Kick-off: tracked solar panel washing robot

Our dealers keep asking for a radio-controlled tracked robot that drives on roof-top solar panels and washes them with water and a turning brush. Their customers are small cleaning firms, whose people now stand on wet roofs with poles. We plan 150 a year.

What it must do:
- Wash at least 1.0 m per pass and drive at 25 m/min or more.
- Work on slopes up to 15° while dragging 50 N of hose, and stand still there without power.
- Cross 30 mm gaps and 10 mm steps between panels without harming glass or cells.
- Run five hours on a charge, at 48 V with 500 W of motors.
- Take 5 l/min at up to 10 bar through the customers' 13 mm braided hose with its G1/4 union nut. The hose comes from behind and must stay out of the tracks. Whatever leads it must bear 100 N at its outer end.

What it must stand:
- IP65, full sun, 50 °C.
- A 3 kN jerk on its safety rope, from straight behind or from the side.
- 150 N from a hand leaning on its front.

It must stop at the edge of an array, when the radio link drops, and from a button on the machine.

It travels by van and goes up in a lift cage: at most 1.4 m wide, 1.25 m long without its hose, and 50 kg. Two people load it, with no more than 20 kg each in any lift.

Dealers do the service with hand tools. Bristles wear, so their height must be adjustable, and a brush change must leave its drive in place.

Works cost should stay near €4,500, with no more than €5,000 for tooling. Our shop turns, mills, folds and welds. Regular suppliers cast, mould, print, extrude, cut, coat and populate boards.

# The design

**What the roof asks for**

I start with a weight guess of 41 kg, or 402 N. On 15° the slope pulls 104 N and the hose 50 N. I allow 40 N for rolling and brush drag, so the tracks must push with 194 N. Gravity and hose alone need a grip of 154/388 = 0.40 on wet glass, which only a test can confirm.

**One brush, out in front**

A brush at each end would wash twice per pass. But a complete head weighs about 10 kg and stands some 350 mm beyond the hull. A second one would make the robot about 1.35 m long and, by my guess, 51 kg: over both limits. So there is one head in front, with fourteen bought 80 mm bristle segments: 1,120 mm.

The brush motor could sit in line with the brush. Its shaft, gearhead and body measure 32 + 62 + 112 mm, which takes the width to about 1.39 m and puts the motor where it meets parapets first. I place it behind the hood and drive the brush through an 06B chain, whose guard stands out only 46 mm.

The 200 W motor with 10:1 gives 5.7 N m at 300 rpm, or 92 N at the glass. On 12-tooth sprockets of 18.4 mm pitch radius that is a 310 N pull, and 600 N at the 11 N m peak. The chain allows 1.7 kN and the gearhead 900 N.

A two-row bearing takes the pull alone. The brush hangs on a loose square dog, which passes torque but no bending. At the other end a self-aligning bearing slides in its flange and absorbs the welded hood's errors. With that flange off, the brush slides off the dog and drops through a slot in the end plate. The chain stays on.

**Tracks that hold a slope**

A planetary gearbox would waste less, but would need a brake on each side. A self-locking 50:1 worm holds by itself. A 150 W motor gives 0.48 N m at 3,000 rpm; after the worm's losses 13 N m remain at the wheel. At the belt's pitch radius of 73 mm that is 178 N a side, 355 N in all, against 194 N. Turning on dry glass at a friction of 0.8 takes 402 × 0.8 × 0.49/4 = 39 N m, or 101 N a side with the tracks 390 mm apart. On the slope that adds to 97 N of thrust: 198 N on one side, above the rating but well within the 26 N m peak for a short turn.

The belt is a polyurethane T10 with rubber backing. Wheels of 46 teeth, 490 mm apart, need 2 × 490 + 460 = 1,440 mm, a stock length. A V-guide in the belt keeps it on wheels without flanges.

The tooling limit decides the wheels. A mould for a 90 mm wide wheel would swallow it, so I turn them from acetal rod, which needs no paint. Bearing seats in acetal are 0.15 mm tight, to hold at 50 °C.

A 6 mm aluminium side plate carries the outer ends of axles and road-wheel pin, so the wheels stay parallel under belt tension. It also has the hand hold. With the plate and its spacers off, the idler runs 22 mm forward and gives 44 mm of slack to take the belt off.

**A hull that stays dry**

Castings would need patterns, so the hull is laser-cut, folded 5052 sheet, welded tight: 3 mm floor and rear wall, 4 mm side walls and deck. Studs are flush, nuts are blind and through screws are sealed, so no fastener hole is open. The lid closes with foam on a raised rim. The gearmotors lie almost wholly under the fixed front deck, and the 5.2 kg battery lies behind them under the lid.

**Setting the bristles**

The brush radius is 80 mm and its axis stands 62 mm up, so the tips press in 18 mm. The head moves 22 mm up, which frees the tips by 4 mm, and 8 mm down for wear. A motorised lift would add weight and seals for something done once in a while. Two M6 screws do it by hand, 1 mm a turn.

Tongues in upright slots take the pitching moment, the screws take the weight, and clamp bolts only lock. The brush motor puts the head's centre of mass outside the right-hand support, so the left side tends to rise. A keeper plate ties each side both ways while its bolts are eased. With plugs and water tube pulled, four turns back on the bolts let the head lift off with its height still set.

**Keeping the hose out of the tracks**

A fixed inlet at the tail would lay the hose in the robot's path whenever it turns back. A boom on a swivel lets go of it 645 mm from the axis, past the tail. It sweeps 326°, up to a stop that protects the feed tube.

With 100 N at the tip, the 25 × 25 × 2 mm tube sees about 87 MPa beside its hose slot. The swivel's bearings, 40 mm apart, carry 100 × 645/40 = 1.6 kN each. The smaller one bears 2.1 kN at rest, so the boom must never serve as a handle. The stand is S355 steel because it takes this moment.

**Edges, rope and stop**

Ultrasonic sensors look down at the front, at both ends of the hood and behind each track. The tail has the shortest warning: its eyes are about 155 mm behind the last wheel contact, a third of a second at full speed. A single eye in the middle of the tail would save a sensor, but backing at 45°, a track's middle would reach the edge (195 − 155) × 0.71 = 28 mm before it. An eye behind the track leads the track's middle by 155 × 0.71 = 110 mm and its outer edge by (155 − 45) × 0.71 = 78 mm. The arms that carry these two sensors reach out from the rear wall, each with a hole for the socket that turns the idler's pull screw.

The rope's M10 swivel eye is rated 3.9 kN in every direction. Behind the wall a 10 mm aluminium bar spreads its load towards floor and deck.

The stop button opens the contactor's coil circuit and gates the drivers without the processor. Loss of radio does the same through the controller.

**Cables, assembly and service**

Power runs from the pack through fuse, main switch and contactor to three drivers on the floor, which cools them. The head has two plugs with different poles and keys, so they cannot be swapped. The front sensor's lead crosses above the brush in a welded tube. Water runs from swivel to spray rail in a 10 mm push-in tube.

Gearmotors go in through the hatch, and shafts with their housings from outside. Wheels, belts and side plates follow, then electrics, lid, swivel and finally the finished head. To open the lid, the boom must first be swung aside.

**Check against the brief**

- Washed width: met, 1,120 mm against 1,000.
- Speed: met, 60 rpm × 460 mm = 27.6 m/min against 25.
- Slope: thrust met, 355 N against 194 N, or at most 286 N with the brush's full 92 N; grip on wet glass to be tested, and the tread changed if it slips. Holding without power: the worms lock, but it isn't shown until that grip is.
- Gaps: met by the tracks, whose 80 mm radius sinks 1.4 mm into 30 mm; whether the edge sensors take a gap for an edge is to be tested. Steps: going up, clear; the lowest hard edge is 24 mm up, and 16 mm with the head fully lowered. Coming down, the nose dips about the road wheels by 10 mm in 245, which leaves some 12 mm under the end plates, and only 4 mm with the head fully lowered; to be tested.
- Glass and cells: to be tested. Apart from hose and rope, only rubber and bristles touch the panel, but the robot is nose-heavy, so the front wheels press hardest.
- Five hours: 48 V × 18 Ah = 864 Wh lasts 5.1 h at my estimate of 170 W; to be tested. Ageing eats that margin, so unless the draw proves lower, the pack must grow. Motors: met, 500 W at 48 V.
- Water: parts are chosen for 10 bar, and five nozzles pass 5 l/min at 3 bar; the push-in parts' rating at 50 °C has to be confirmed, pressure test to come. The hose's nut, 17 mm across flats, passes boom (21 mm) and slot (17.8 mm): met.
- Hose and tracks: the boom's tip stays outside them, 645 mm from the swivel against 581 mm to their farthest corner; how slack is drawn in when backing has to be settled.
- 100 N on the boom: downwards, tube and bearings hold it, with 87 MPa against a yield of about 240 MPa and 1.6 kN against 2.1 kN in the lower one; stand, screws and deck to be load-tested. Sideways against the stop, it puts 100 × 645/23 = 2.8 kN on the pin and some 3.4 kN on the upper bearing: to be worked out, or the stop moved outwards.
- Rope: eye met, 3.9 kN against 3; bar and wall to be pull-tested.
- Hand on the front: missed. At the hood's front edge, two 70 × 4 mm ribs see 75 N × 190 mm each, or 76 MPa, besides the head's own weight. Welded 5052 yields from about 65 MPa, so they must be thicker: 6 mm would see 34 MPa. A hand at one end of the hood has to be worked out too. The same hand is about enough to tip the robot onto its bristles: 150 N × 345 mm against roughly 402 N × 125 mm. Before release it needs two soft-tyred rollers on the end plates, ahead of the brush's axis, to catch the nose. Their fastening beside the brush and their height have to be worked out: 20 mm up, they would just touch the glass on the way down a 10 mm step with the head fully lowered. Ribs and rollers are then to be tested.
- IP65 and heat in full sun: to be tested, once the closed black hull's heat is worked out against the battery's limit.
- Edge stop: provided, also for backing at a slant; to be tested. Button and radio stop: provided, to be tested.
- Size: met, 1,231 mm wide against 1,400 and 1,103 mm long against 1,250, with the boom straight aft.
- Mass: I estimate 36 to 41 kg against 50, to be weighed. Lifts: about 31 kg between two people and a 10 kg head, if the head comes off first. With it on, the robot hangs nose-down from its hand holds, so the head must come off before every lift; a sign above each hand hold says so.
- Service: met; height and brush change need hand tools only.
- Cost: not costed; before release, quotes must be set against €4,500, and €5,000 for tooling. Folded sheet, turned wheels, a stock belt length and bought drives serve it. Welding fixtures for hull and hood, some drill jigs, a form for the skirt's ends and a simple cutting die for the lid gasket are the main special tools I foresee.

Two changes needed before release are not yet in the model: the nose rollers and the thicker ribs.

design.py (build123d, millimetres) builds the pieces and their assembly, and ends with product, the parts list, where each made piece names the folder of its shop programs. Its other words: bodies: what moves as one, the first standing still; joins: how the copies of a body hold; joints: a tree, each at 0 in the pose drawn; holds_by: the pair that keeps a setting, or hand, or load; stops: copies that meet at the end of a range; couples: gears, screws, belts and cables; rolls: how it runs on the floor; cables: drawn only; order: each copy with the way it comes from, and how far; show: about six seconds of the product at work; along: threaded on before the wire is fixed; yearly: how many are made in a year; spec: the ratings, loads, sizes and flows of such a product; drives: what moves each axis; unit: two parts of one bought reducer or screw. Part 1 of 4:

FILE: design.py
"""Tracked solar panel washing robot. It drives toward +x; +y is its left; the origin lies on the glass between the four end wheels."""
import math

from build123d import *


SIDES = (-1, 1)  # right, left
BEND_R = {1.5: 1.5, 2: 2, 3: 4, 4: 5}  # inner bend radius for each sheet
PITCH = {3: 0.5, 4: 0.7, 5: 0.8, 6: 1, 8: 1.25}
CLEAR = {3: 3.4, 4: 4.5, 5: 5.5, 6: 6.6, 8: 9, 10: 10.5}
SUNK = {3: 6.7, 4: 9}  # countersinks for ISO 10642
CLINCH = {3: (4.2, 6.3, 1.5), 4: (5.4, 7.9, 2), 5: (6.4, 8.7, 2), 6: (8.7, 11, 4)}  # hole, body, height
BLIND = {4: (5.2, 10.3, 5.9), 6: (7.8, 13.4, 6.9)}  # closed barrel of a blind clinch nut: diameter, height, end of the thread
STANDOFF_D, STANDOFF_H, STANDOFF_THREAD = {3: 4.2, 4: 7.1}, 8, 5
BONDED = {6: (6.7, 11, 1)}  # bonded seals: bore, outside, thickness
G18, G18_PITCH, G18_CORE = 9.73, 0.907, 8.8  # pipe thread G1/8
G14, G14_PITCH = 13.16, 1.337  # pipe thread G1/4
B6202, B6001, B6903, B6904 = (15, 35, 11), (12, 28, 8), (17, 30, 7), (20, 37, 9)  # ball bearings: bore, outside, width
B3202, B2202 = (15, 35, 15.9), (15, 35, 14)  # with two rows: angular contact, self-aligning
TIGHT, TIGHT_THIN_RING, TIGHT_IN_ACETAL, SNUG = 0.02, 0.01, 0.15, 0.01  # bearing seats: N7 in aluminium, M7 for thin rings, in acetal still tight at 50 C, k5 on shafts that turn
TIGHT_PIN = 0.03  # dowels in reamed holes in aluminium
CIRCLIP, END_PLAY = {15: (14.3, 1), 17: (16.2, 1), 20: (19, 1.2)}, 0.3  # DIN 471: groove, thickness; play before each clip
KEY_SUNK = {4: 2.5, 5: 3, 6: 3.5}  # DIN 6885: depth in the shaft

# Chassis
TAIL, NOSE, DECK_Z, BEVEL = -344, 309, 160, 34
BELLY_Z = 35
HULL_Y, WALL_T, HULL_T = 125, 4, 3
DECK_T = 4  # carries the boom and the head
INSIDE_Y, FLOOR_Z = HULL_Y - WALL_T, BELLY_Z + HULL_T
HATCH_X, HATCH_L, HATCH_W = -88, 396, 176
COAMING_T, COAMING_H, COAMING_R, COAMING_SET = 3, 12, 12, 4
COAMING_L, COAMING_W = HATCH_L + 2 * COAMING_SET, HATCH_W + 2 * COAMING_SET
SOCKET_YS, SOCKET_D, SOCKET_PITCH, SOCKET_BARREL = (0, 48), 20, 1.5, 22
MOTOR_KEYS, SENSOR_KEYS = (0, 150), (0, 90)  # ribs round the two sockets, so that each takes only its own plug

# Lid
LID_L, LID_W, LID_TOP, LID_SKIRT, LID_T = 430, 208, 178, 15, 2
LID_FRONT, LID_BACK = HATCH_X + LID_L / 2, HATCH_X - LID_L / 2
LID_TAB_W, LID_TAB_L, LID_SCREW_X = 40, 24, LID_BACK - 13
RETAINER_D, RETAINER_H, LID_SCREW_TURNS = 6.5, 9.5, 8  # captive screw
GASKET_W, GASKET_T = 13, 6
HINGE_Y, HINGE_L, HINGE_D, HINGE_STEP, HINGE_LEAF = 62, 50, 13, 12, 14
HINGE_X, HINGE_Z = LID_FRONT + 7.5, DECK_Z + 7
HINGE_HOLES = [HINGE_L / 4 + k * HINGE_STEP / 2 for k in SIDES]
HINGE_LID_YS, HINGE_DECK_YS = [[s * HINGE_Y + half * h for s in SIDES for h in HINGE_HOLES] for half in SIDES]
LID_OPEN = 107
VENT_X, VENT_D, VENT_H = -70, 50, 14
VENT_THREAD, VENT_THREAD_L = 32, 8

# Tracks: T10 belt of 144 teeth on wheels of 46
AXLE_X, AXLE_Z = 245, 80
TRACK_Y, TRACK_W = 150, 90
BELT_PITCH, BELT_BACK, BELT_TOOTH = 10, 2.2, 2.5
GUIDE_W, GUIDE_H, GUIDE_ANGLE, GUIDE_PLAY, GUIDE_CLEAR = 13, 6.5, 38, 0.6, 0.8  # K13 V-guide
TREAD_BLOCKS, TREAD_CUT, TREAD_CUT_DEEP = 26, 3, 3.5
TREAD_RIBS, TREAD_GROOVE, TREAD_GROOVE_DEEP = 15, 2, 1.5
WHEEL_D, WHEEL_TEETH = 144.6, 46
WHEEL_GAP_D, WHEEL_GAP_PCD = 6, 144  # round-bottomed tooth gaps
WHEEL_LAND, WHEEL_WAIST = 22, 139  # teeth on both edges only
DISH_D, DISH_FLOOR_D, DISH = 126, 116, 12
WHEEL_HUB, WHEEL_RIM, WHEEL_POCKET, IDLER_HOLE = 50, 112, 62, 25  # hollow from the inboard face
ROAD_Z, ROAD_W, ROAD_BORE, PIN_D = 51, 50, 22, 16
ROAD_D = 2 * (ROAD_Z - AXLE_Z + WHEEL_D / 2 - BELT_TOOTH)
ROAD_Y, SLEEVE_L = TRACK_Y + (TRACK_W - ROAD_W) / 2, 33
PLATE_Y, PLATE_T = 252, 6
SPAN, PLATE_OUT = PLATE_Y - HULL_Y, PLATE_Y + PLATE_T
PLATE_TAIL, PLATE_NOSE, PLATE_NECK, PLATE_TOP, PLATE_FOOT = -287, 272, 24, 128, 36
PLATE_SHOULDER, PLATE_WAIST = 168, 186
WINDOW_L, WINDOW_H, WINDOW_Z = 136, 30, 86
PLATE_BREAK = 0.4  # outline and hand hold are chamfered on both faces; the edges are drawn square
SPACERS = [(k * 157, z) for k in SIDES for z in (ROAD_Z, 110)]
STAYS = [*SPACERS, (0, ROAD_Z)]  # where the side plate is screwed to the wall
STAY_THREAD, STAY_STUD = 17, 20
SPACER_FLATS, PIN_FLATS, FLATS_L = 13, 10, 6  # for the socket that screws them onto their studs
WEB_X, WEB_SCREW_Z, WEB_Z, WEB_H, WEB_OFF = 127, 81, 92, 60, 16
GRIP_X, GRIP_Z, GRIP_L, GRIP_H, GRIP_T = 62, 115, 150, 22, 10
SIGN_L, SIGN_H, SIGN_T = 100, 20, 0.5  # above the hand hold, between the grip's nuts

# Track drive, all of it
GEARBOX_W, GEARBOX_R, GEARBOX_SPIGOT, GEARBOX_PCD, WORM_OFF = 58, 40, 55, 65, 30  # size 030 worm gearbox
GEARBOX_BORE, GEARBOX_KEY, GEARBOX_KEY_L, GEARBOX_RATIO = 14, 5, 40, 50
GEARBOX_HOLES = [(a * GEARBOX_PCD / 8 ** 0.5, b * GEARBOX_PCD / 8 ** 0.5) for a in SIDES for b in SIDES]
MOTOR_FRAME, MOTOR_FACE, MOTOR_L = 57, 56, 100
RING_T, PILOT_D, FLANGE_D, FLANGE_T = 8, 40, 80, 7
FLANGE_GASKET, LAND_H, LAND_D = 1.5, 1.2, 48  # the housing seats on its land and squeezes the gasket by a fifth
GEARBOX_Y = INSIDE_Y - RING_T - GEARBOX_W / 2
HOUSING_Y, HOUSING_L, HOUSING_D, HOUSING_BORE = HULL_Y + LAND_H, 20, 46, 18
SEAL_D, SEAL_W = 26, 7
SHAFT_Y, SHAFT_END, WHEEL_BORE, WHEEL_KEY, WHEEL_KEY_L = 56, 256, 20, 6, 50
HOLDER_D, HOLDER_T, HOLDER_BORE, HOLDER_SCREW = 52, 11, 23, 19.5

# Track tension
TRAVEL, AXLE_D, AXLE_NECK = 15, 18, 10
RELEASE = 22  # with the side plate off, the idler runs so far forward that the belt's guide passes over both rims
CARRIER_X, CARRIER_L, CARRIER_H, CARRIER_T, CARRIER_DEEP, CARRIER_STUD, PULL_Y = 4, 74, 48, 18, 14, 30, 136
CARRIER_SLOT, CARRIER_RUN, CARRIER_BACK = AXLE_D + 0.2, TRAVEL / 2 + RELEASE, CARRIER_X - CARRIER_L / 2
CARRIER_HOLES = [(CARRIER_X + a * 28, b * 16) for a in SIDES for b in SIDES]
AXLE_Y = HULL_Y + CARRIER_T - CARRIER_DEEP + 0.5
SLIDER_L, JACK_L, JACK_H, JACK_T, JACK_X, JACK_SCREW = 20, 10, 25, 10, -218, 8

# Swivel and boom
SWIVEL_X, STAND_TOP, STAND_W, STAND_L, STAND_FOOT, STAND_LIP = 204, 235, 72, 68, 18, 14
STAND_BACK, STAND_EYE, STAND_EYE_Z = -36, 38, 201
STAND_HOLES = [(a * 22 - 2, b * 46) for a in SIDES for b in SIDES]
SWIVEL_Z = STAND_TOP - HULL_T
SWIVEL_D, SWIVEL_L = 36, 48  # 100 N on the boom's tip put 1.6 kN on each bearing; the smaller one bears 2.1 kN at rest
SWIVEL_FLANGE_D, SWIVEL_FLANGE_T, SWIVEL_PCD, SWIVEL_THREAD = 58, 13, 51, 8  # behind the stand's lip
ORING_AT, ORING_LAND, ORING_GROOVE, ORING_W, GALLERY_D, GALLERY_W = 8.5, 18, 21.4, 2.8, 22, 10  # a ring on each side of the port
WEEP_D, WEEP_W, WEEP_HOLE, WEEP_DROP = 26, 3.5, 2, 2.2  # what passes a ring drains before it reaches a bearing
SPINDLE_D, SPINDLE_COLLAR, SPINDLE_TOP, SPINDLE_BORE = 18, 23, 38, 6.5  # sized for 100 N on the boom's tip
SPINDLE_TAIL, SPINDLE_LEAD = 4, 15  # its tail passes the O-rings untouched; cones of 15 degrees lead them onto their lands (ISO 3601-2)
SPINDLE_WAIST, SPINDLE_WAIST_W = 17, 6  # keeps the port's rim clear of the upper O-ring as it passes
HUB_D, HUB_L, HUB_SKIRT, HUB_HOLE, HUB_Z = 26, 36, 32, 11, 236.5
HUB_TURNED, HUB_RUN_OUT = SPINDLE_D - 0.4, 1  # the bore before it is welded and reamed
STAND_BORE = 31  # clears the upper bearing's inner ring and seal, and holds its outer ring down
HUB_SCREWS = ((180, 28), (-120, 12))  # angle, height
BOOM, BOOM_WALL, BOOM_L, BOOM_Z, BOOM_ANGLE = 25, 2, 645, 254, 28
BOOM_SLOT_FROM, BOOM_SLOT_TO, BOOM_SLOT_W, BOOM_SLOT_R = 78, 222, 19, 5
TRIM_WALL, BUSH_SLIT = 0.6, 0.5  # the hose's nut, 17 across its flats, passes tube and trimmed slot; the bush is clipped on after it
BOOM_PIN_X, BOOM_PIN_D, BOOM_PIN_L, BOOM_PIN_IN = 24, 6, 16, 8  # stops the boom 18 short of the feed tube
BOOM_LUG_L, BOOM_LUG_W, BOOM_LUG_H = 40, 8, 5  # under the boom; it meets that pin
BOOM_SHORT = round(math.degrees(math.asin((BOOM_PIN_D + BOOM_LUG_W) / 2 / BOOM_PIN_X)))  # degrees to each side of straight ahead
BOOM_RANGE = [s * (180 - BOOM_SHORT) - BOOM_ANGLE for s in SIDES]
ELBOW_Z, ELBOW_L, HOSE_D, HOSE_END_L = 287, 30, 13, 42

# Head
BRUSH_X, BRUSH_Z, BRUSH_D = 484, 62, 160
HOOD_Y, HOOD_T, END_T = 582, 2, 5
END_OUT = HOOD_Y + END_T
HOOD_FRONT, HOOD_TOP, HOOD_RIDGE, HOOD_LIP_Z = 590, 166, 482, 112
HOOD_BACK, HOOD_EAVE, HOOD_BACK_Z = 398, 117, 60
END_FOOT, END_CHIN, END_HOLE, END_HOLE_AT = 24, 548, 5, (512, 96)
MOUNT_Y, MOUNT_Z, MOUNT_T, MOUNT_H, MOUNT_FOOT = 111, 88, 4, 64, 51
MOUNT_SLOT, HANGER_PLAY = 3, 0.3  # slots in their feet set the brackets to the welded hangers, over a feeler; the clamp bolts draw that play up
HANGER_Y = MOUNT_Y + HANGER_PLAY
MOUNT_HOLES = [(y, z) for y in (71, 89) for z in (MOUNT_Z - 23, MOUNT_Z + 23)]
LIFT, DROP = 22, 8  # up until the bristles are clear of the glass, down for their wear
HEIGHT_RANGE = [-360 * LIFT / PITCH[6], 360 * DROP / PITCH[6]]  # of each height screw
TONGUE_X, TONGUE_Z, TONGUE_W, TONGUE_L, TONGUE_H, TONGUE_PLAY = 362, 62, 12, 44, 7.5, 0.3  # guides the head in the bracket's slot
CARRIAGE_W, CARRIAGE_T, LUG_L, LUG_H, CLAMP_BOLT_STEP, CLAMP_BOLT_THREAD = 20, 18, 28, 18, 26, 17
HEIGHT_X, HEIGHT_Y, TAB_Z, TAB_W, TAB_L = 382, 95, 122, 20, 25  # the height screw hangs in the bracket's tab
KEEPER_W, KEEPER_T, KEEPER_END, KEEPER_PIN_Z, KEEPER_PIN_D, KEEPER_PIN_L = 20, 6, 10, 32, 6, 10  # its pin holds the hanger down on the tongue
KEEPER_PLAY, KEEPER_PIN_OUT = 0.2, 3.5
BRACKET_LOW, BRACKET_CHEEK = 25, 15
HANGER_BACK, HANGER_LOW, HANGER_TOP, HANGER_FOOT = 340, 38, 114, 40
RIB_W, RIB_FRONT, RIB_LOW = 70, 560, 80  # inside the hood, behind each hanger
SKIRT_T, SKIRT_WRAP, SKIRT_PEAK, SKIRT_TOP, SKIRT_LOW = 1.5, 104, 535, 134, 90
VISOR_T, VISOR_Y, VISOR_FLAT, VISOR_Z, VISOR_L, VISOR_END, VISOR_SLOPE = 1.5, 410, 120, 117, 42, 10, 40
VISOR_SCREW_YS, VISOR_SCREW_Z = (-305, -100, 100, 305), 127
SEGMENTS, SEGMENT_L, SEGMENT_HUB, TUFT_ROWS, TUFTS = 14, 80, 50, 16, 6
CORE, CORE_WALL, STACK_Y = 30, 2, SEGMENTS * SEGMENT_L / 2
SPRING_BORE, SPRING_L, SPRING_FREE, SPRING_SOLID = 43, 11, 22, 2.5  # keeps the segments together; heat and scatter make their stack 6.4 longer or 7.1 shorter
CORE_YS = {-1: STACK_Y + SPRING_L, 1: STACK_Y}
CORE_PIN_D, CORE_PINS = 3, {-1: 21, 1: 4.5}  # cross pins, from the core's ends: behind the dog, and through the idle stub
CORE_PLUG, CORE_PLUG_L, CORE_RIM, CORE_RIM_T, SQUARE = CORE - 2 * CORE_WALL + 0.08, 28, SEGMENT_HUB, 3, 18  # a plug with a square hole in each end
DOG, DOG_IN, DOG_FLOAT, STUB_D, STUB_NECK = SQUARE - 0.3, 15, 1.5, 24, 19  # the dog drives the brush, and lets it tilt and slide
IDLE_SQUARE, IDLE_IN, IDLE_FLOAT, IDLE_SLOT = SQUARE + 0.08, 28, 2, STUB_D + 1  # with the idle flange off, the brush drops out through the slot
STUB_END, SPROCKET_BORE, SPROCKET_KEY, SPROCKET_KEY_L = 625, 12, 4, 16
BRUSH_FLANGE_D, BRUSH_FLANGE_T, BRUSH_PILOT, BRUSH_PILOT_L, BRUSH_PCD, FLANGE_BORE = 68, 11, 42, 8, 56, 16
RELIEF_D, RELIEF = 28, 1  # in both flanges, so that only the outer ring meets the floor
DRIVE_STUB_Y, IDLE_STUB_Y = (CORE_YS[s] + CORE_RIM_T for s in SIDES)
BRUSH_BEARING_Y = END_OUT - BRUSH_PILOT_L
BRUSH_HOLES = [(a * BRUSH_PCD / 8 ** 0.5, b * BRUSH_PCD / 8 ** 0.5) for a in SIDES for b in SIDES]
PINION_X, PINION_Z, GEARHEAD_D, GEARHEAD_L, GEARHEAD_BOSS, GEARHEAD_PCD, BRUSH_MOTOR_L = 364, 72, 60, 62, 32, 44, 112
GEARHEAD_SHAFT, BRUSH_MOTOR_D = 32, 57
GEARHEAD_HOLES = [(a * GEARHEAD_PCD / 8 ** 0.5, b * GEARHEAD_PCD / 8 ** 0.5) for a in SIDES for b in SIDES]
CHAIN_Y, CHAIN_PITCH, CHAIN_LINKS, CHAIN_ROLLER, CHAIN_PLATE, SPROCKET_TEETH = 608, 9.525, 38, 6.35, 8.26, 12  # 06B chain
SPROCKET_T, SPROCKET_L, SPROCKET_HUB, SPROCKET_SCREW = 5.3, 20, 25, 13
TENSIONER_X, TENSIONER_Z, TENSIONER_SLOT_Z, TENSIONER_SLOT_L, TENSIONER_SLOT_W = 424, 55, 57, 15, 6.5  # lifts the slack run off the guard, and takes up 1% of chain wear
ROLLER_D, ROLLER_W, ROLLER_BORE, ROLLER_PLAY, TENSIONER_FOOT = 18, 14, 10.2, 0.5, 16
ROLLER_Y = CHAIN_Y - ROLLER_W / 2
GUARD_R, GUARD_T, GUARD_DEEP = 26, 1.5, 46
GUARD_CORNERS = [(BRUSH_X, BRUSH_Z), (441, 100), (361, PINION_Z)]
GUARD_SCREWS = [(474, 116), (490, 102), (410, 34)]
RAIL_X, RAIL_Z, RAIL_Y, RAIL_D, RAIL_WALL = 572, 128, 555, 20, 4
NOZZLE_YS, NOZZLE_AIM = [k * 265 for k in range(-2, 3)], 10
INLET_LEAN, NOTCH_W, NOTCH_BACK, NOTCH_Z = 12, 22, 566, 154
CLAMP_Y, CLAMP_W, CLAMP_L, CLAMP_H, CLAMP_LOW, CLAMP_SCREW_Z, CLAMP_SCREW = 241, 25, 36, 40, 14, 143, 8
FITTING_L = 31

# Edge sensors
SENSOR_L, SENSOR_W, SENSOR_H, SENSOR_HOLES, SENSOR_HOLE_Z, SENSOR_EYE = 28, 11, 18, 18, 4, 8
ARM_X, ARM_Z, ARM_L, ARM_H, ARM_TOP, ARM_T, ARM_STEP = 300, 80, 60, 28, 17, 2, 15
ARM_HOLE_Z = ARM_Z - 10
BOX_L, BOX_W, BOX_H, BOX_Z, BOX_EAR, BOX_EAR_T, BOX_LID_L = 70, 52, 21, 141, 13, 4, 62
BOX_X = BOX_L - BOX_LID_L / 2  # middle of lid and room
BOX_ROOM_L, BOX_ROOM_W, BOX_ROOM_R, BOX_FLOOR, BOX_EYE, BOX_THREAD = 40, 44, 4.5, 2, 9, 7
BOX_LID_HOLES = [(BOX_X + a * 25, b * 19) for a in SIDES for b in SIDES]
BOX_EAR_HOLES = [(b * 33.5, 10 + a * 4.5) for a in SIDES for b in SIDES]
BOX_SENSOR = (BOX_X, BOX_ROOM_W / 2 - SENSOR_W / 2, BOX_FLOOR + SENSOR_H / 2)
BUSH_D, BUSH_L, CONDUIT_D, CONDUIT_WALL = 7, 18, 8, 1  # a tube takes the front sensor's lead over the brush
CONDUIT_Y, CONDUIT_Z = BOX_SENSOR[1], BOX_Z + BOX_SENSOR[2]
SPLITTER_Y, SPLITTER_Z, SPLITTER_HOLES, LEAD_Z = 20, 92, 52, 106

# Rear wall and electrics, all of it
SWITCH_AT, STOP_AT, CHARGE_AT, EYE_AT = (85, 92), (-72, 74), (40, 96), (0, 130)  # all controls lie below the rope, whichever way it leaves
STOP_DEEP, STOP_BLOCK, CHARGE_D = 47, 38, 16
SHROUD_D, SHROUD_WALL, SHROUD_L = 50, 2, 24  # keeps a slack rope out of the stop button's neck
EYE_BAR_W, EYE_BAR_T, EYE_BAR_FOOT, EYE_BAR_TOP = 25, 10, 44, 145  # a T: its stem takes the rope's jerk to floor and deck
EYE_ARM_Y, EYE_ARM_ROOT, EYE_ARM_TIP = 85, 105, 127  # its arms take the moment of a jerk from the side
EYE_SHANK, EYE_THREAD, EYE_SEAT, EYE_JOURNAL, EYE_HEAD, EYE_FLANGE_T, EYE_HUB_H, EYE_RING_Z, EYE_SEAL_SUNK = 30, 22, 28, 14, 17, 2, 9, 26, 15.5
GLANDS, AERIAL_AT = [(s * 110, 52) for s in SIDES], (84, 59)
TAIL_ARM_Z, TAIL_ARM_L, TAIL_ARM_H, TAIL_ARM_T, TAIL_ARM_FOOT, TAIL_ARM_HOLE = AXLE_Z, 62, 34, 4, 97, 17  # the hole passes the pull screw and its socket
TAIL_ARM_Y = TRACK_Y + TRACK_W / 2 + SENSOR_W / 2 + TAIL_ARM_T  # puts each eye behind the middle of its track
TAIL_SCREW_Y, TAIL_SCREW = 113.5, 8
TAIL_SCREWS = [(s * TAIL_SCREW_Y, TAIL_ARM_Z + k * TAIL_SCREW) for s in SIDES for k in SIDES]
DRIVER_YS, DRIVER_L, DRIVER_BODY, DRIVER_W, DRIVER_H, DRIVER_EAR, DRIVER_HOLES = (-49, 49, 0), 100, 76, 46, 24, 3, 88  # right track, left track, brush: on the floor, which cools them
RECEIVER_X, RECEIVER_Z, RECEIVER_L, RECEIVER_H, RECEIVER_T = -60, 124, 60, 36, 16
FLOOR_STUD, POST_H, POST_FLATS, POST_THREAD, TRAY_T = 12, 30, 7, 10, 2
TRAY_Z, CRADLE_Z = FLOOR_Z + POST_H, BELLY_Z + STANDOFF_H
TRAY_X, TRAY_L, TRAY_W = 30, 108, 168
TRAY_HOLES = [(a * 46, b * 78) for a in SIDES for b in SIDES]
BATTERY_X, BATTERY_L, BATTERY_W, BATTERY_H, PAD_T = -157, 250, 150, 88, 4
BATTERY_Z = CRADLE_Z + TRAY_T + PAD_T
HANDLE_L, HANDLE_W, HANDLE_H, HANDLE_T = 130, 20, 33, 6
CRADLE_PLAY, CRADLE_H, STRAP_W = 0.5, 28, 38
CRADLE_HOLES = [(a * 100, b * 55) for a in SIDES for b in SIDES]
BATTERY_PLUG_X, CHARGE_PLUG_X, BATTERY_PLUG_Y, BATTERY_PLUG_H = -55, -250, 40, 16  # on top of the pack, under the lid
POWER_Y, POWER_HOLES, CONTACTOR_X, CONTROL_FUSE_X, FUSE_X, BUS_X = 43, 50, -6, 19, 38, 66
BOARD_Y, BOARD_L, BOARD_W, BOARD_T = -32, 100, 80, 1.6
BOARD_Z = TRAY_Z + STANDOFF_H
BOARD_HOLES = [(a * 46, b * 36) for a in SIDES for b in SIDES]
BOARD_PLUGS = {"supply": (-32, 34), "coil": (-18, 34), "stop": (-6, 34), "radio": (9, 34), "left": (30, 34),
               "tail": (-32, -34), "brush": (-12, -34), "right": (10, -34), "head": (30, -34)}


# ---------------------------------------------------------------- sketches and places

def left_of(path, t):
    """The corners of a path that runs t to the left of this one."""
    near = [Vector(p) for p in path]
    lefts = [(b - a).normalized().rotate(Axis.Z, 90) for a, b in zip(near, near[1:])]
    return [near[0] + lefts[0] * t, *(p + (a + b) * t / (1 + a.dot(b)) for p, a, b in zip(near[1:], lefts, lefts[1:])), near[-1] + lefts[-1] * t]


def strip(path, t):
    """Section of bent sheet, t thick, that lies to the left of the path."""
    near, far = [Vector(p) for p in path], left_of(path, t)
    ways = [b - a for a, b in zip(near, near[1:])]
    with BuildSketch() as section:
        Polygon(*near, *far[::-1], align=None)
        for p, q, a, b in zip(near[1:], far[1:], ways, ways[1:]):
            outer, inner = (p, q) if a.cross(b).Z > 0 else (q, p)
            fillet(section.vertices().sort_by_distance(outer)[0], BEND_R[t] + t)
            fillet(section.vertices().sort_by_distance(inner)[0], BEND_R[t])
    return section.sketch


def outline(*corners):
    """A flat outline through corners (x, y) or (x, y, radius)."""
    with BuildSketch() as flat:
        Polygon(*[c[:2] for c in corners], align=None)
        for x, y, r in (c for c in corners if len(c) > 2):
            fillet(flat.vertices().sort_by_distance((x, y, 0))[0], r)
    return flat.sketch


def turned(*corners):
    """Half section of a round piece through corners (diameter, z) or (diameter, z, chamfer)."""
    with BuildSketch() as half:
        Polygon(*[(c[0] / 2, c[1]) for c in corners], align=None)
        for d, z, size in (c for c in corners if len(c) > 2):
            chamfer(half.vertices().sort_by_distance((d / 2, z, 0))[0], size)
    return Plane.XZ * half.sketch


def tapped(d, deep):
    """What drill and tap take out of a blind hole that runs down from z = 0."""
    core, end = d - PITCH[d], deep + 3 * PITCH[d]
    with BuildPart() as hole:
        revolve(turned((0, 0), (d, 0), (d, -deep), (core, -deep), (core, -end), (0, -end - 0.3 * core)), Axis.Z)
    return hole.part


def reamed(d, deep):
    """What drill and reamer take out of a blind hole that runs down from z = 0."""
    core, end = round(d) - 0.2, deep + 0.5
    with BuildPart() as hole:
        revolve(turned((0, 0), (d, 0), (d, -deep), (core, -deep), (core, -end), (0, -end - 0.3 * core)), Axis.Z)
    return hole.part


def circlip_groove(d, z):
    """Corners of a circlip's groove that starts at z on a shaft of diameter d."""
    floor, t = CIRCLIP[round(d)]
    return (d, z), (floor, z), (floor, z + t + 0.1), (d, z + t + 0.1)


def guide_width(deep, play=0):
    """Width of the belt's V-guide so far from its root."""
    return GUIDE_W + play - 2 * deep * math.tan(math.radians(GUIDE_ANGLE / 2))


def guide_groove(root, rim, z):
    """Corners of the guide's groove about z in a rim of that diameter; root: the diameter at which the guide starts."""
    deep = GUIDE_H + GUIDE_CLEAR
    mouth, floor = guide_width((root - rim) / 2, GUIDE_PLAY) / 2, guide_width(deep, GUIDE_PLAY) / 2
    return (rim, z - mouth), (root - 2 * deep, z - floor), (root - 2 * deep, z + floor), (rim, z + mouth)


def outward(s, x, y, z):
    return Pos(x, s * y, z) * Rot(-90 * s, 0, 0)


def inward(s, x, y, z):
    return Pos(x, s * y, z) * Rot(90 * s, 0, 0)


def upright(s, y, t):
    """Place of a plate drawn in x and z, whose inboard face is y from the middle."""
    return Pos(0, y + t if s > 0 else -y, 0) * Rot(90, 0, 0)


def fore(x, y, z):
    return Pos(x, y, z) * Rot(0, 90, 0)


def aft(x, y, z):
    return Pos(x, y, z) * Rot(0, -90, 0)


def down(x, y, z):
    return Pos(x, y, z) * Rot(180, 0, 0)


def on_bevel(y):
    return Pos(NOSE - BEVEL / 2, y, DECK_Z - BEVEL / 2) * Rot(0, 45, 0)


def round_track(step, straight, wrap, r):
    """Place on a track's loop, y pointing out; a run counts `straight` steps and a half turn `wrap`."""
    half, step = divmod(step, straight + wrap)
    if step <= straight:
        return Rot(0, 0, 180 * half) * Pos(AXLE_X * (2 * step / straight - 1), r)
    return Rot(0, 0, 180 * half) * Pos(AXLE_X, 0) * Rot(0, 0, -180 * (step - straight) / wrap) * Pos(0, r)


UP, DOWN = (Align.CENTER, Align.CENTER, Align.MIN), (Align.CENTER, Align.CENTER, Align.MAX)
DECK_NUTS = [*[(SWIVEL_X + x, y) for x, y in STAND_HOLES], *[(HINGE_X + HINGE_LEAF, y) for y in HINGE_DECK_YS], (LID_SCREW_X, 0)]
CRADLE_POSTS, TRAY_POSTS = [(BATTERY_X + x, y) for x, y in CRADLE_HOLES], [(TRAY_X + x, y) for x, y in TRAY_HOLES]
DRIVER_STUDS = [(TRAY_X + k * DRIVER_HOLES / 2, y) for y in DRIVER_YS for k in SIDES]
CARRIER_STUDS = [(x - AXLE_X, AXLE_Z + z) for x, z in CARRIER_HOLES]
POWER_SCREWS = [(x, POWER_Y + k * POWER_HOLES / 2) for x in (CONTACTOR_X, CONTROL_FUSE_X, FUSE_X, BUS_X) for k in SIDES]
CLAMP_BOLT_ZS = [TONGUE_Z + k * CLAMP_BOLT_STEP / 2 for k in SIDES]
CLAMP_SCREW_YS = [s * CLAMP_Y + k * CLAMP_SCREW for s in SIDES for k in SIDES]
ARM_HOLES = [a * ARM_STEP + b * SENSOR_HOLES / 2 for a in SIDES for b in SIDES]
END_THREADS = [(ARM_X + x, ARM_HOLE_Z) for x in ARM_HOLES[2:]]


# ---------------------------------------------------------------- chassis

def make_side_wall():
    heel, brow = (BEND_R[t] + t for t in (HULL_T, DECK_T))
    with BuildPart() as wall:
        extrude(outline((TAIL, BELLY_Z, heel), (NOSE, BELLY_Z, 2), (NOSE, DECK_Z - BEVEL, brow), (NOSE - BEVEL, DECK_Z, brow), (TAIL, DECK_Z, 2)), WALL_T)
        with Locations((AXLE_X, AXLE_Z)):
            Hole((PILOT_D + 0.3) / 2)
            with Locations(*GEARBOX_HOLES):
                Hole(CLEAR[6] / 2)
        with Locations(*STAYS):
            Hole(6 / 2)  # for flush studs
        with Locations(*CARRIER_STUDS):
            Hole(5 / 2)
    return wall.part


def make_belly():
    with BuildPart() as belly:
        extrude(Plane.XZ * strip([(TAIL, DECK_Z - DECK_T), (TAIL, BELLY_Z), (NOSE - DECK_T, BELLY_Z)], HULL_T), INSIDE_Y, both=True)
        with Locations(*[(x, y, FLOOR_Z) for x, y in CRADLE_POSTS]):
            Hole(STANDOFF_D[4] / 2, HULL_T)
        with Locations(*[(x, y, FLOOR_Z) for x, y in DRIVER_STUDS + TRAY_POSTS]):
            Hole(4 / 2, HULL_T)  # for flush studs
        for (y, z), d in ((SWITCH_AT, 22.3), (STOP_AT, 22.3), (CHARGE_AT, CHARGE_D + 0.3), (EYE_AT, CLEAR[10]), *((gland, 12.3) for gland in GLANDS), (AERIAL_AT, CLEAR[6]),
                          *((hole, CLINCH[4][0]) for hole in TAIL_SCREWS)):
            with Locations(aft(TAIL, y, z)):
                Hole(d / 2, HULL_T)  # rear wall
    return belly.part


def make_deck():
    with BuildPart() as deck:
        extrude(Plane.XZ * strip([(NOSE, BELLY_Z), (NOSE, DECK_Z - BEVEL), (NOSE - BEVEL, DECK_Z), (TAIL, DECK_Z)], DECK_T), INSIDE_Y, both=True)
        with BuildSketch(Plane.XY.offset(DECK_Z)):
            with Locations((HATCH_X, 0)):
                RectangleRounded(HATCH_L, HATCH_W, COAMING_R - COAMING_SET)
            with Locations(*DECK_NUTS):
                Circle(CLINCH[4][0] / 2)
        extrude(amount=-DECK_T, mode=Mode.SUBTRACT)
        with Locations(*[on_bevel(y) for y in SOCKET_YS]):
            Hole(SOCKET_D / 2, DECK_T)  # M20 x 1.5
        with Locations(*[fore(NOSE, s * y, z) for s in SIDES for y, z in MOUNT_HOLES]):
            Hole(CLINCH[6][0] / 2, DECK_T)
    return deck.part


def make_coaming():
    """The front or the rear half. Their butts are welded tight, and dressed flush for the gasket."""
    with BuildPart() as coaming:
        with BuildSketch():
            RectangleRounded(COAMING_L + COAMING_T, COAMING_W + COAMING_T, COAMING_R + COAMING_T / 2)
            RectangleRounded(COAMING_L - COAMING_T, COAMING_W - COAMING_T, COAMING_R - COAMING_T / 2, mode=Mode.SUBTRACT)
        extrude(amount=COAMING_H)
        split(bisect_by=Plane.YZ)
    return coaming.part


def make_cross_web():
    with BuildPart() as web:
        extrude(strip([(WEB_OFF, 0), (WEB_OFF, SPAN), (-12, SPAN)], HULL_T), WEB_H / 2, both=True)
        with Locations(*[outward(1, 0, SPAN, k * (WEB_Z - WEB_SCREW_Z)) for k in SIDES]):
            Hole(CLINCH[5][0] / 2, HULL_T)  # either way up
    return web.part


def make_lid():
    """A shallow pan, upside down; z = 0 is its top."""
    x, y, flat, foot = LID_L / 2, LID_W / 2, LID_T + BEND_R[LID_T], DECK_Z - LID_TOP
    with BuildPart() as lid:
        extrude(Plane.YZ * strip([(y, -LID_SKIRT), (y, 0), (-y, 0), (-y, -LID_SKIRT)], LID_T), x - flat - LID_T, both=True)
        extrude(Plane.XZ * strip([(x, -LID_SKIRT), (x, 0), (-x, 0), (-x, -LID_SKIRT)], LID_T), y - flat - LID_T, both=True)
        with Locations((0, 0, -flat - LID_T)):  # the skirts reach on into the corners, whose bend reliefs stay open
            with GridLocations(0, LID_W - LID_T, 1, 2):
                Box(LID_L, LID_T, LID_SKIRT - flat - LID_T, align=DOWN)
            with GridLocations(LID_L - LID_T, 0, 2, 1):
                Box(LID_T, LID_W - 2 * LID_T - 1, LID_SKIRT - flat - LID_T, align=DOWN)
        with Locations((-x, 0, foot + flat + LID_T)):
            Box(3 * LID_T, LID_TAB_W + 2 * LID_T, LID_SKIRT, align=DOWN, mode=Mode.SUBTRACT)  # bend reliefs
        extrude(Plane.XZ * strip([(-x - LID_TAB_L, foot), (LID_T - x, foot), (LID_T - x, -LID_SKIRT / 2)], LID_T), LID_TAB_W / 2, both=True)  # tab for the thumb screw
        with Locations((LID_SCREW_X - HATCH_X, 0)):
            Hole(RETAINER_D / 2)
        with Locations((VENT_X - HATCH_X, 0)):
            Hole((VENT_THREAD + 0.3) / 2)
        with Locations(*[fore(x, h, HINGE_Z + 1 - LID_TOP) for h in HINGE_LID_YS]):
            Hole(CLEAR[4] / 2, LID_T)
    return lid.part


def make_lid_gasket():
    with BuildPart() as gasket:
        with BuildSketch():
            RectangleRounded(COAMING_L + GASKET_W, COAMING_W + GASKET_W, COAMING_R + GASKET_W / 2)
            RectangleRounded(COAMING_L - GASKET_W, COAMING_W - GASKET_W, COAMING_R - GASKET_W / 2, mode=Mode.SUBTRACT)
        extrude(amount=GASKET_T)
    return gasket.part


def make_tray():
    with BuildPart() as tray:
        with BuildSketch():
            RectangleRounded(TRAY_L, TRAY_W, 5)
        extrude(amount=TRAY_T)
        with Locations(*TRAY_HOLES):
            Hole(CLEAR[4] / 2)
        with Locations((0, BOARD_Y)), Locations(*BOARD_HOLES):
            Hole(STANDOFF_D[3] / 2)
        with Locations(*[(x - TRAY_X, y) for x, y in POWER_SCREWS]):
            Hole(CLINCH[3][0] / 2)
    return tray.part


def make_cradle():
    x, y = BATTERY_L / 2 + CRADLE_PLAY + TRAY_T, BATTERY_W / 2 + CRADLE_PLAY + TRAY_T
    with BuildPart() as cradle:
        extrude(Plane.XZ * strip([(-x, CRADLE_H), (-x, 0), (x, 0), (x, CRADLE_H)], TRAY_T), y - 8, both=True)
        extrude(Plane.YZ * strip([(-y, CRADLE_H), (-y, 0), (y, 0), (y, CRADLE_H)], TRAY_T), x - 8, both=True)
        with Locations(*[(0, s * y) for s in SIDES]):
            Box(STRAP_W + 0.4, 2 * y - BATTERY_W + 4, CRADLE_H, align=UP, mode=Mode.SUBTRACT)  # notches for the strap
        with Locations(*CRADLE_HOLES):
            Hole(CLEAR[4] / 2)
    return cradle.part


def make_battery_pad():
    with BuildPart() as pad:
        with BuildSketch():
            RectangleRounded(BATTERY_L - 8, BATTERY_W - 8, 6)
        extrude(amount=PAD_T)
        with Locations(*CRADLE_HOLES):
            Hole(5)  # room for the screws' heads
    return pad.part


def make_controller():
    with BuildPart() as board:
        with BuildSketch():
            Rectangle(BOARD_L, BOARD_W)
        extrude(amount=BOARD_T)
        with Locations(*BOARD_HOLES):
            Hole(3.2 / 2)
    return board.part


def make_eye_bar():
    """x = 0 lies on the rear wall."""
    half = [(EYE_BAR_W / 2, EYE_BAR_FOOT, 3), (EYE_BAR_W / 2, EYE_ARM_ROOT, 10), (EYE_ARM_Y, EYE_ARM_TIP, 4), (EYE_ARM_Y, EYE_BAR_TOP, 4)]
    with BuildPart() as bar:
        extrude(Plane.YZ * outline(*half, *[(-y, z, r) for y, z, r in half[::-1]]), EYE_BAR_T, dir=(1, 0, 0))
        with Locations(aft(0, *EYE_AT)):
            CounterSinkHole(CLEAR[10] / 2, EYE_SEAL_SUNK / 2, EYE_BAR_T, 90)  # squeezes the O-ring against wall and shank
    return bar.part


def make_stop_shroud():
    with BuildPart() as shroud:
        Cylinder(SHROUD_D / 2, SHROUD_L, align=UP)
        Hole(SHROUD_D / 2 - SHROUD_WALL)
    return shroud.part


def make_tail_arm():
    """The left one; upside down it serves on the right. It lies across the hull's corner weld, which is dressed flush there."""
    with BuildPart() as arm:
        extrude(strip([(0, -TAIL_ARM_FOOT), (0, 0), (-TAIL_ARM_L, 0)], TAIL_ARM_T), TAIL_ARM_H / 2, both=True)
        with Locations(fore(0, PULL_Y - TAIL_ARM_Y, 0)):
            Hole(TAIL_ARM_HOLE / 2, TAIL_ARM_T)
        with Locations(*[fore(0, TAIL_SCREW_Y - TAIL_ARM_Y, k * TAIL_SCREW) for k in SIDES]):
            Hole(CLEAR[4] / 2, TAIL_ARM_T)
        with Locations(*[outward(1, SENSOR_L / 2 - TAIL_ARM_L + k * SENSOR_HOLES / 2, 0, 0) for k in SIDES]):
            Hole(CLEAR[3] / 2, TAIL_ARM_T)
    return arm.part


# ---------------------------------------------------------------- track units

def make_side_plate():
    low, high = AXLE_Z - PLATE_NECK, AXLE_Z + PLATE_NECK
    with BuildPart() as plate:
        extrude(outline((PLATE_TAIL, low, 12), (-PLATE_WAIST, low, 16), (-PLATE_SHOULDER, PLATE_FOOT, 16), (PLATE_SHOULDER, PLATE_FOOT, 16), (PLATE_WAIST, low, 16), (PLATE_NOSE, low, 23),
                        (PLATE_NOSE, high, 23), (PLATE_WAIST, high, 18), (PLATE_SHOULDER, PLATE_TOP, 20), (-PLATE_SHOULDER, PLATE_TOP, 20), (-PLATE_WAIST, high, 18), (PLATE_TAIL, high, 12)), PLATE_T)
        with BuildSketch():
            with Locations((0, WINDOW_Z)):
                SlotOverall(WINDOW_L, WINDOW_H)  # hand hold
            with Locations((-AXLE_X, AXLE_Z)):
                SlotCenterToCenter(TRAVEL, AXLE_NECK + 0.3)
        extrude(amount=PLATE_T, mode=Mode.SUBTRACT)
        with Locations((AXLE_X, AXLE_Z)):
            Hole(12)
            with GridLocations(2 * HOLDER_SCREW, 0, 2, 1):
                Hole(CLEAR[4] / 2)
        with Locations(*STAYS, *[(k * GRIP_X, GRIP_Z) for k in SIDES]):
            Hole(CLEAR[6] / 2)
        with Locations(*[(k * WEB_X, WEB_SCREW_Z) for k in SIDES]):
            Hole(CLEAR[5] / 2)
        with Locations(*[(JACK_X, AXLE_Z + k * JACK_SCREW) for k in SIDES]):
            Hole(CLEAR[4] / 2)
    return plate.part


def make_grip_bar():
    with BuildPart() as bar:
        with BuildSketch():
            SlotOverall(GRIP_L, GRIP_H)
        extrude(amount=GRIP_T)
        with GridLocations(2 * GRIP_X, 0, 2, 1):
            Hole(CLEAR[6] / 2)
    return bar.part


def flats(across):
    """What the mill takes off the outboard end of a spacer or pin."""
    with BuildPart() as scrap, Locations((0, 0, SPAN)), GridLocations(0, across + PIN_D, 1, 2):
        Box(PIN_D, PIN_D, FLATS_L, align=DOWN)
    return scrap.part


def make_spacer():
    with BuildPart() as spacer:
        revolve(turned((0, 0), (PIN_D, 0, 0.5), (PIN_D, SPAN, 0.5), (0, SPAN)), Axis.Z)
        with Locations(down(0, 0, 0), Pos(0, 0, SPAN)):
            add(tapped(6, STAY_THREAD), mode=Mode.SUBTRACT)
        add(flats(SPACER_FLATS), mode=Mode.SUBTRACT)
    return spacer.part


def make_road_pin():
    seat, shoulder = B6001[0], ROAD_Y - HULL_Y
    with BuildPart() as pin:
        revolve(turned((0, 0), (PIN_D, 0, 0.5), (PIN_D, shoulder), (seat, shoulder), (seat, SPAN, 0.5), (0, SPAN)), Axis.Z)
        with Locations(down(0, 0, 0), Pos(0, 0, SPAN)):
            add(tapped(6, STAY_THREAD), mode=Mode.SUBTRACT)
        add(flats(PIN_FLATS), mode=Mode.SUBTRACT)
    return pin.part


def make_road_sleeve():
    bore = B6001[0] + 0.2
    with BuildPart() as sleeve:
        revolve(turned((bore, 0, 0.3), (PIN_D, 0, 0.3), (PIN_D, SLEEVE_L, 0.3), (bore, SLEEVE_L, 0.3)), Axis.Z)
    return sleeve.part


def make_road_wheel():
    seat, deep = B6001[1] - TIGHT_IN_ACETAL, B6001[2]
    with BuildPart() as wheel:
        revolve(turned((seat, 0, 0.5), (ROAD_D, 0, 1.5), *guide_groove(ROAD_D + 2 * BELT_TOOTH, ROAD_D, ROAD_W / 2), (ROAD_D, ROAD_W, 1.5),
                       (seat, ROAD_W, 0.5), (seat, deep + SLEEVE_L), (ROAD_BORE, deep + SLEEVE_L), (ROAD_BORE, deep), (seat, deep)), Axis.Z)
    return wheel.part


def wheel_blank(bore):
    """Dished faces and a groove for the belt's guide; bore: its corners from the outboard side in."""
    with BuildPart() as wheel:
        revolve(turned((DISH_FLOOR_D, DISH), (DISH_D, 0), (WHEEL_D, 0, 1), (WHEEL_D, WHEEL_LAND), (WHEEL_WAIST, WHEEL_LAND), *guide_groove(WHEEL_D, WHEEL_WAIST, TRACK_W / 2),
                       (WHEEL_WAIST, TRACK_W - WHEEL_LAND), (WHEEL_D, TRACK_W - WHEEL_LAND), (WHEEL_D, TRACK_W, 1), (DISH_D, TRACK_W), (DISH_FLOOR_D, TRACK_W - DISH), *bore), Axis.Z)
    return wheel.part


def end_wheel(bore):
    with BuildPart() as wheel:
        add(wheel_blank(bore))
        with BuildSketch():
            Circle(WHEEL_RIM / 2)
            Circle(WHEEL_HUB / 2, mode=Mode.SUBTRACT)
        extrude(amount=WHEEL_POCKET, mode=Mode.SUBTRACT)
        with BuildSketch(Plane.XY, Plane.XY.offset(TRACK_W - WHEEL_LAND - 1)):
            with PolarLocations(WHEEL_GAP_PCD / 2, WHEEL_TEETH, 90):
                Circle(WHEEL_GAP_D / 2)
        extrude(amount=WHEEL_LAND + 1, mode=Mode.SUBTRACT)
    return wheel.part


WHEEL_KEYWAY, IDLER_SEAT = WHEEL_BORE / 2 + 2.8, B6202[1] - TIGHT_IN_ACETAL
DRIVE_BORE = [(WHEEL_BORE, TRACK_W - DISH, 0.5), (WHEEL_BORE, DISH, 0.5)]
IDLER_BORE = [(IDLER_SEAT, TRACK_W - DISH, 0.5), (IDLER_SEAT, TRACK_W - DISH - B6202[2]), (IDLER_HOLE, TRACK_W - DISH - B6202[2]), (IDLER_HOLE, DISH + B6202[2]), (IDLER_SEAT, DISH + B6202[2]), (IDLER_SEAT, DISH, 0.5)]


def make_drive_wheel():
    with BuildPart() as wheel:
        add(end_wheel(DRIVE_BORE))
        Box(WHEEL_KEYWAY, WHEEL_KEY, TRACK_W, align=(Align.MIN, Align.CENTER, Align.MIN), mode=Mode.SUBTRACT)
    return wheel.part


def make_idler_wheel():
    with BuildPart() as wheel:
        add(end_wheel(IDLER_BORE))
    return wheel.part


GEARBOX_KEY_Y, WHEEL_KEY_Y = GEARBOX_Y + 3, TRACK_Y + TRACK_W / 2
HUB_IN, HUB_OUT = TRACK_Y + DISH, TRACK_Y + TRACK_W - DISH
HOLDER_SEAT = PLATE_Y - B6001[2]


def make_drive_shaft():
    """z is the distance from the robot's middle."""
    step, inner, seat = GEARBOX_Y + GEARBOX_W / 2 + 4, HOUSING_Y + HOUSING_L, WHEEL_BORE - 0.03
    with BuildPart() as shaft:
        revolve(turned((0, SHAFT_Y), (GEARBOX_BORE - 0.03, SHAFT_Y, 1), (GEARBOX_BORE - 0.03, step), (B6202[0] + SNUG, step + 1.5), (B6202[0] + SNUG, inner), (20, inner, 0.3), (20, HUB_IN - 6), (26, HUB_IN - 6, 0.5), (26, HUB_IN, 0.3),
                       (seat, HUB_IN), *circlip_groove(seat, HUB_OUT + END_PLAY), (seat, HUB_OUT + 6, 1), (16, HUB_OUT + 6), (16, HOLDER_SEAT), (B6001[0] + SNUG, HOLDER_SEAT), (B6001[0] + SNUG, SHAFT_END, 0.8), (0, SHAFT_END)), Axis.Z)
        for d, key, long, z in ((GEARBOX_BORE, GEARBOX_KEY, GEARBOX_KEY_L, GEARBOX_KEY_Y), (WHEEL_BORE, WHEEL_KEY, WHEEL_KEY_L, WHEEL_KEY_Y)):
            with BuildSketch(Plane.YZ.offset(d / 2 - KEY_SUNK[key])), Locations((0, z)):
                SlotOverall(long, key, rotation=90)
            extrude(amount=key, mode=Mode.SUBTRACT)
    return shaft.part


def make_drive_housing():
    seat, deep = B6202[1] - TIGHT, B6202[2]
    back, floor = -LAND_H - WALL_T - 3, HOUSING_L - deep
    with BuildPart() as housing:
        revolve(turned((HOUSING_BORE, back, 0.5), (PILOT_D - 0.05, back, 1), (PILOT_D - 0.05, -LAND_H), (LAND_D, -LAND_H), (LAND_D, 0), (FLANGE_D, 0, 0.5), (FLANGE_D, FLANGE_T, 0.5), (HOUSING_D, FLANGE_T), (HOUSING_D, HOUSING_L, 1),
                       (seat, HOUSING_L, 0.5), (seat, floor), (SEAL_D, floor, 0.5), (SEAL_D, floor - SEAL_W - 1), (HOUSING_BORE, floor - SEAL_W - 1)), Axis.Z)
        with Locations(*GEARBOX_HOLES):
            Hole(CLEAR[6] / 2)
    return housing.part

def make_flange_gasket():
    with BuildPart() as gasket:
        Cylinder(FLANGE_D / 2, FLANGE_GASKET, align=UP)
        Hole((LAND_D + 2) / 2)
        with Locations(*GEARBOX_HOLES):
            Hole(CLEAR[6] / 2)
    return gasket.part


def make_gearbox_ring():
    seat = GEARBOX_SPIGOT + 0.05
    with BuildPart() as ring:
        revolve(turned((seat, 0, 0.5), (FLANGE_D, 0, 0.5), (FLANGE_D, RING_T, 0.5), (PILOT_D, RING_T, 0.5), (PILOT_D, 3), (seat, 3)), Axis.Z)
        with Locations(*GEARBOX_HOLES):
            Hole(CLEAR[6] / 2)
    return ring.part


def make_bearing_holder():
    seat, deep = B6001[1] - TIGHT, B6001[2]
    floor = HOLDER_T - deep
    with BuildPart() as holder:
        revolve(turned((HOLDER_BORE, 0, 0.3), (HOLDER_D, 0, 1), (HOLDER_D, HOLDER_T, 0.5), (seat, HOLDER_T, 0.5), (seat, floor), (HOLDER_BORE, floor)), Axis.Z)
        with GridLocations(2 * HOLDER_SCREW, 0, 2, 1):
            Hole(4 / 2)  # M4
    return holder.part


def make_idler_axle():
    """z is the distance from the robot's middle."""
    seat, end = B6202[0], PLATE_OUT - 0.5
    with BuildPart() as axle:
        revolve(turned((0, AXLE_Y), (AXLE_D, AXLE_Y, 1), (AXLE_D, HUB_IN), (seat, HUB_IN), *circlip_groove(seat, HUB_OUT + END_PLAY), (seat, PLATE_Y, 0.5), (AXLE_NECK, PLATE_Y), (AXLE_NECK, end, 0.5), (0, end)), Axis.Z)
        with Locations((0, 0, end)):
            add(tapped(6, STAY_THREAD), mode=Mode.SUBTRACT)
        with Locations(fore(0, 0, PULL_Y)):
            Hole(6 / 2)  # M6 for the pull screw
    return axle.part


def make_axle_carrier():
    """The origin lies on the idler's axis."""
    with BuildPart() as carrier:
        with BuildSketch(), Locations((CARRIER_X, 0)):
            RectangleRounded(CARRIER_L, CARRIER_H, 5)
        extrude(amount=CARRIER_T)
        with BuildSketch(Plane.XY.offset(CARRIER_T)), Locations((RELEASE - CARRIER_RUN / 2, 0)):
            SlotCenterToCenter(CARRIER_RUN, CARRIER_SLOT)
        extrude(amount=-CARRIER_DEEP, mode=Mode.SUBTRACT)
        with Locations(*CARRIER_HOLES):
            Hole(CLEAR[5] / 2)
        with Locations(aft(CARRIER_BACK, 0, PULL_Y - HULL_Y)):
            Hole(CLEAR[6] / 2, -CARRIER_BACK)
    return carrier.part


def make_slider():
    with BuildPart() as slider:
        Box(SLIDER_L, JACK_H, JACK_T, align=UP)
        Hole(CLEAR[6] / 2)
    return slider.part


def make_jack_block():
    with BuildPart() as block:
        Box(JACK_L, JACK_H, JACK_T, align=UP)
        with GridLocations(0, 2 * JACK_SCREW, 1, 2):
            Hole(4 / 2)  # M4
        with Locations(fore(0, 0, JACK_T / 2)):
            Hole(5 / 2)  # M5
    return block.part


# ---------------------------------------------------------------- swivel and boom

SWIVEL_HOLES = [(hole.position.X, hole.position.Y) for hole in PolarLocations(SWIVEL_PCD / 2, 6, 30).locations]
BOOM_PIN_SEAT, BOOM_PIN_CLEAR = BOOM_PIN_D - TIGHT_PIN, BOOM_PIN_D + 0.1
PORT = -SWIVEL_L / 2  # below the housing's top
WEEPS = [aft(-SWIVEL_FLANGE_D / 2, 0, -B6904[2] - WEEP_DROP), aft(-SWIVEL_D / 2, 0, B6903[2] + WEEP_W / 2 - SWIVEL_L)]


def make_swivel_stand():
    y, top, front, bend = STAND_W / 2, STAND_TOP - DECK_Z, STAND_BACK + STAND_L, BEND_R[HULL_T] + HULL_T
    with BuildPart() as stand:
        extrude(Plane.YZ.offset(STAND_BACK) * strip([(y + STAND_FOOT, HULL_T), (y, HULL_T), (y, top), (-y, top), (-y, HULL_T), (-y - STAND_FOOT, HULL_T)], HULL_T), STAND_L)
        extrude(Plane.XZ * strip([(front + bend + 1, top - STAND_LIP), (front + bend + 1, top), (0, top)], HULL_T), y - bend - 1, both=True)
        with Locations(outward(1, STAND_BACK + STAND_L / 2, 0, STAND_EYE_Z - DECK_Z)):
            Hole(STAND_EYE / 2)
        Hole(STAND_BORE / 2)
        with Locations((BOOM_PIN_X, 0)):
            Hole(BOOM_PIN_CLEAR / 2)
        with Locations(*STAND_HOLES):
            Hole(CLEAR[4] / 2)
        with Locations((0, 0, top)), Locations(*SWIVEL_HOLES):
            CounterSinkHole(CLEAR[3] / 2, SUNK[3] / 2, HULL_T, 90)
    return stand.part


def make_swivel_housing():
    top, bottom, bore = B6904[1] - TIGHT_THIN_RING, B6903[1] - TIGHT_THIN_RING, ORING_LAND + 0.2
    upper, lower = -B6904[2], B6903[2] - SWIVEL_L
    groove = lambda d, z, w: ((bore, z + w / 2), (d, z + w / 2), (d, z - w / 2), (bore, z - w / 2))
    with BuildPart() as housing:
        revolve(turned((bottom, -SWIVEL_L, 0.3), (SWIVEL_D, -SWIVEL_L, 1), (SWIVEL_D, -SWIVEL_FLANGE_T), (SWIVEL_FLANGE_D, -SWIVEL_FLANGE_T, 0.5), (SWIVEL_FLANGE_D, 0, 0.5),
                       (top, 0, 0.3), (top, upper), (32, upper), (32, upper - 0.4), (WEEP_D, upper - 0.4), (WEEP_D, upper - WEEP_W), (bore, upper - WEEP_W, 0.5),
                       *groove(ORING_GROOVE, PORT + ORING_AT, ORING_W), *groove(GALLERY_D, PORT, GALLERY_W), *groove(ORING_GROOVE, PORT - ORING_AT, ORING_W),
                       (bore, lower + WEEP_W, 0.5), (WEEP_D, lower + WEEP_W), (WEEP_D, lower), (bottom, lower)), Axis.Z)
        with Locations(fore(SWIVEL_D / 2, 0, PORT)):
            Hole(G18 / 2, SWIVEL_D / 2)  # G1/8 outlet
        for weep in WEEPS:
            with Locations(weep):
                Hole(WEEP_HOLE / 2, -weep.position.X)
        with Locations(*SWIVEL_HOLES):
            add(tapped(3, SWIVEL_THREAD), mode=Mode.SUBTRACT)
        with Locations((BOOM_PIN_X, 0)):
            add(reamed(BOOM_PIN_SEAT, BOOM_PIN_IN), mode=Mode.SUBTRACT)
    return housing.part


SPINDLE_THREAD, SPINDLE_FLOOR, SPINDLE_PORT = 9, PORT - 3, 5
SPINDLE_CLIP = -SWIVEL_L - END_PLAY - CIRCLIP[B6903[0]][1]


def make_spindle():
    lower, upper, step, collar = B6903[0] + SNUG, B6904[0] + SNUG, -B6904[2] - 0.5, HUB_Z - SWIVEL_Z
    end, floor, core = -SWIVEL_L - SPINDLE_TAIL, SPINDLE_FLOOR, SPINDLE_TOP - SPINDLE_THREAD - 3
    cone = lambda d, z, way: (ORING_LAND, z + way * (ORING_LAND - d) / 2 / math.tan(math.radians(SPINDLE_LEAD)))
    seat_top, waist = (lower, B6903[2] + 0.5 - SWIVEL_L), [(SPINDLE_WAIST, PORT + k * SPINDLE_WAIST_W / 2) for k in SIDES]
    with BuildPart() as spindle:
        revolve(turned((0, end), (lower, end, 0.8), *circlip_groove(lower, SPINDLE_CLIP - 0.1), seat_top, cone(*seat_top, 1), cone(*waist[0], -1), *waist, cone(*waist[1], 1),
                       (ORING_LAND, step), (upper, step, 0.4), (upper, 0), (SPINDLE_COLLAR, 0, 0.3), (SPINDLE_COLLAR, collar, 0.3),
                       (SPINDLE_D - 0.04, collar), (SPINDLE_D - 0.04, SPINDLE_TOP, 0.5),
                       (G18, SPINDLE_TOP), (G18, SPINDLE_TOP - SPINDLE_THREAD), (G18_CORE, SPINDLE_TOP - SPINDLE_THREAD), (G18_CORE, core),  # G1/8 inlet
                       (SPINDLE_BORE, core - 0.3 * (G18_CORE - SPINDLE_BORE)), (SPINDLE_BORE, floor), (0, floor - 0.3 * SPINDLE_BORE)), Axis.Z)
        with Locations(outward(1, 0, 0, PORT)):
            Hole(SPINDLE_PORT / 2)  # across the boom, where it bends the spindle least
    return spindle.part


HUB_DEEP = SWIVEL_Z + SPINDLE_TOP - HUB_Z


def hub_blank():
    with BuildPart() as hub:
        revolve(turned((HUB_SKIRT, 0, 0.3), (HUB_SKIRT, 2.5, 0.5), (HUB_D, 2.5), (HUB_D, HUB_L, 1), (HUB_HOLE, HUB_L),
                       (HUB_HOLE, HUB_DEEP + HUB_RUN_OUT), (HUB_TURNED, HUB_DEEP + HUB_RUN_OUT), (HUB_TURNED, 0, 0.7)), Axis.Z)
    return hub.part


def make_boom_hub():
    with BuildPart() as hub:
        add(hub_blank())
        with Locations(down(0, 0, 0)):
            Hole(SPINDLE_D / 2, HUB_DEEP)  # reamed after welding
        for angle, z in HUB_SCREWS:
            with Locations(Rot(0, 0, angle) * fore(HUB_D / 2, 0, z)):
                Hole(4 / 2, HUB_D / 2)  # M4
    return hub.part


BOOM_START = 6


def boom_slot(grow):
    with BuildSketch() as slot, Locations(((BOOM_SLOT_FROM + BOOM_SLOT_TO) / 2, 0)):
        RectangleRounded(BOOM_SLOT_TO - BOOM_SLOT_FROM + 2 * grow, BOOM_SLOT_W + 2 * grow, BOOM_SLOT_R + grow)
    return slot.sketch


def make_boom():
    with BuildPart() as boom:
        with BuildSketch(Plane.YZ.offset(BOOM_START)):
            Rectangle(BOOM, BOOM)
            Rectangle(BOOM - 2 * BOOM_WALL, BOOM - 2 * BOOM_WALL, mode=Mode.SUBTRACT)
        extrude(amount=BOOM_L - BOOM_START)
        Hole(HUB_D / 2)  # coped to the hub
        extrude(boom_slot(0), BOOM, mode=Mode.SUBTRACT)
    return boom.part


def make_stop_lug():
    """z = 0 is the boom's underside. Its fillet welds leave a gap where the stop pin meets it."""
    with BuildPart() as lug:
        Box(BOOM_LUG_L, BOOM_LUG_W, BOOM_LUG_H, align=(Align.MIN, Align.CENTER, Align.MAX))
    return lug.part
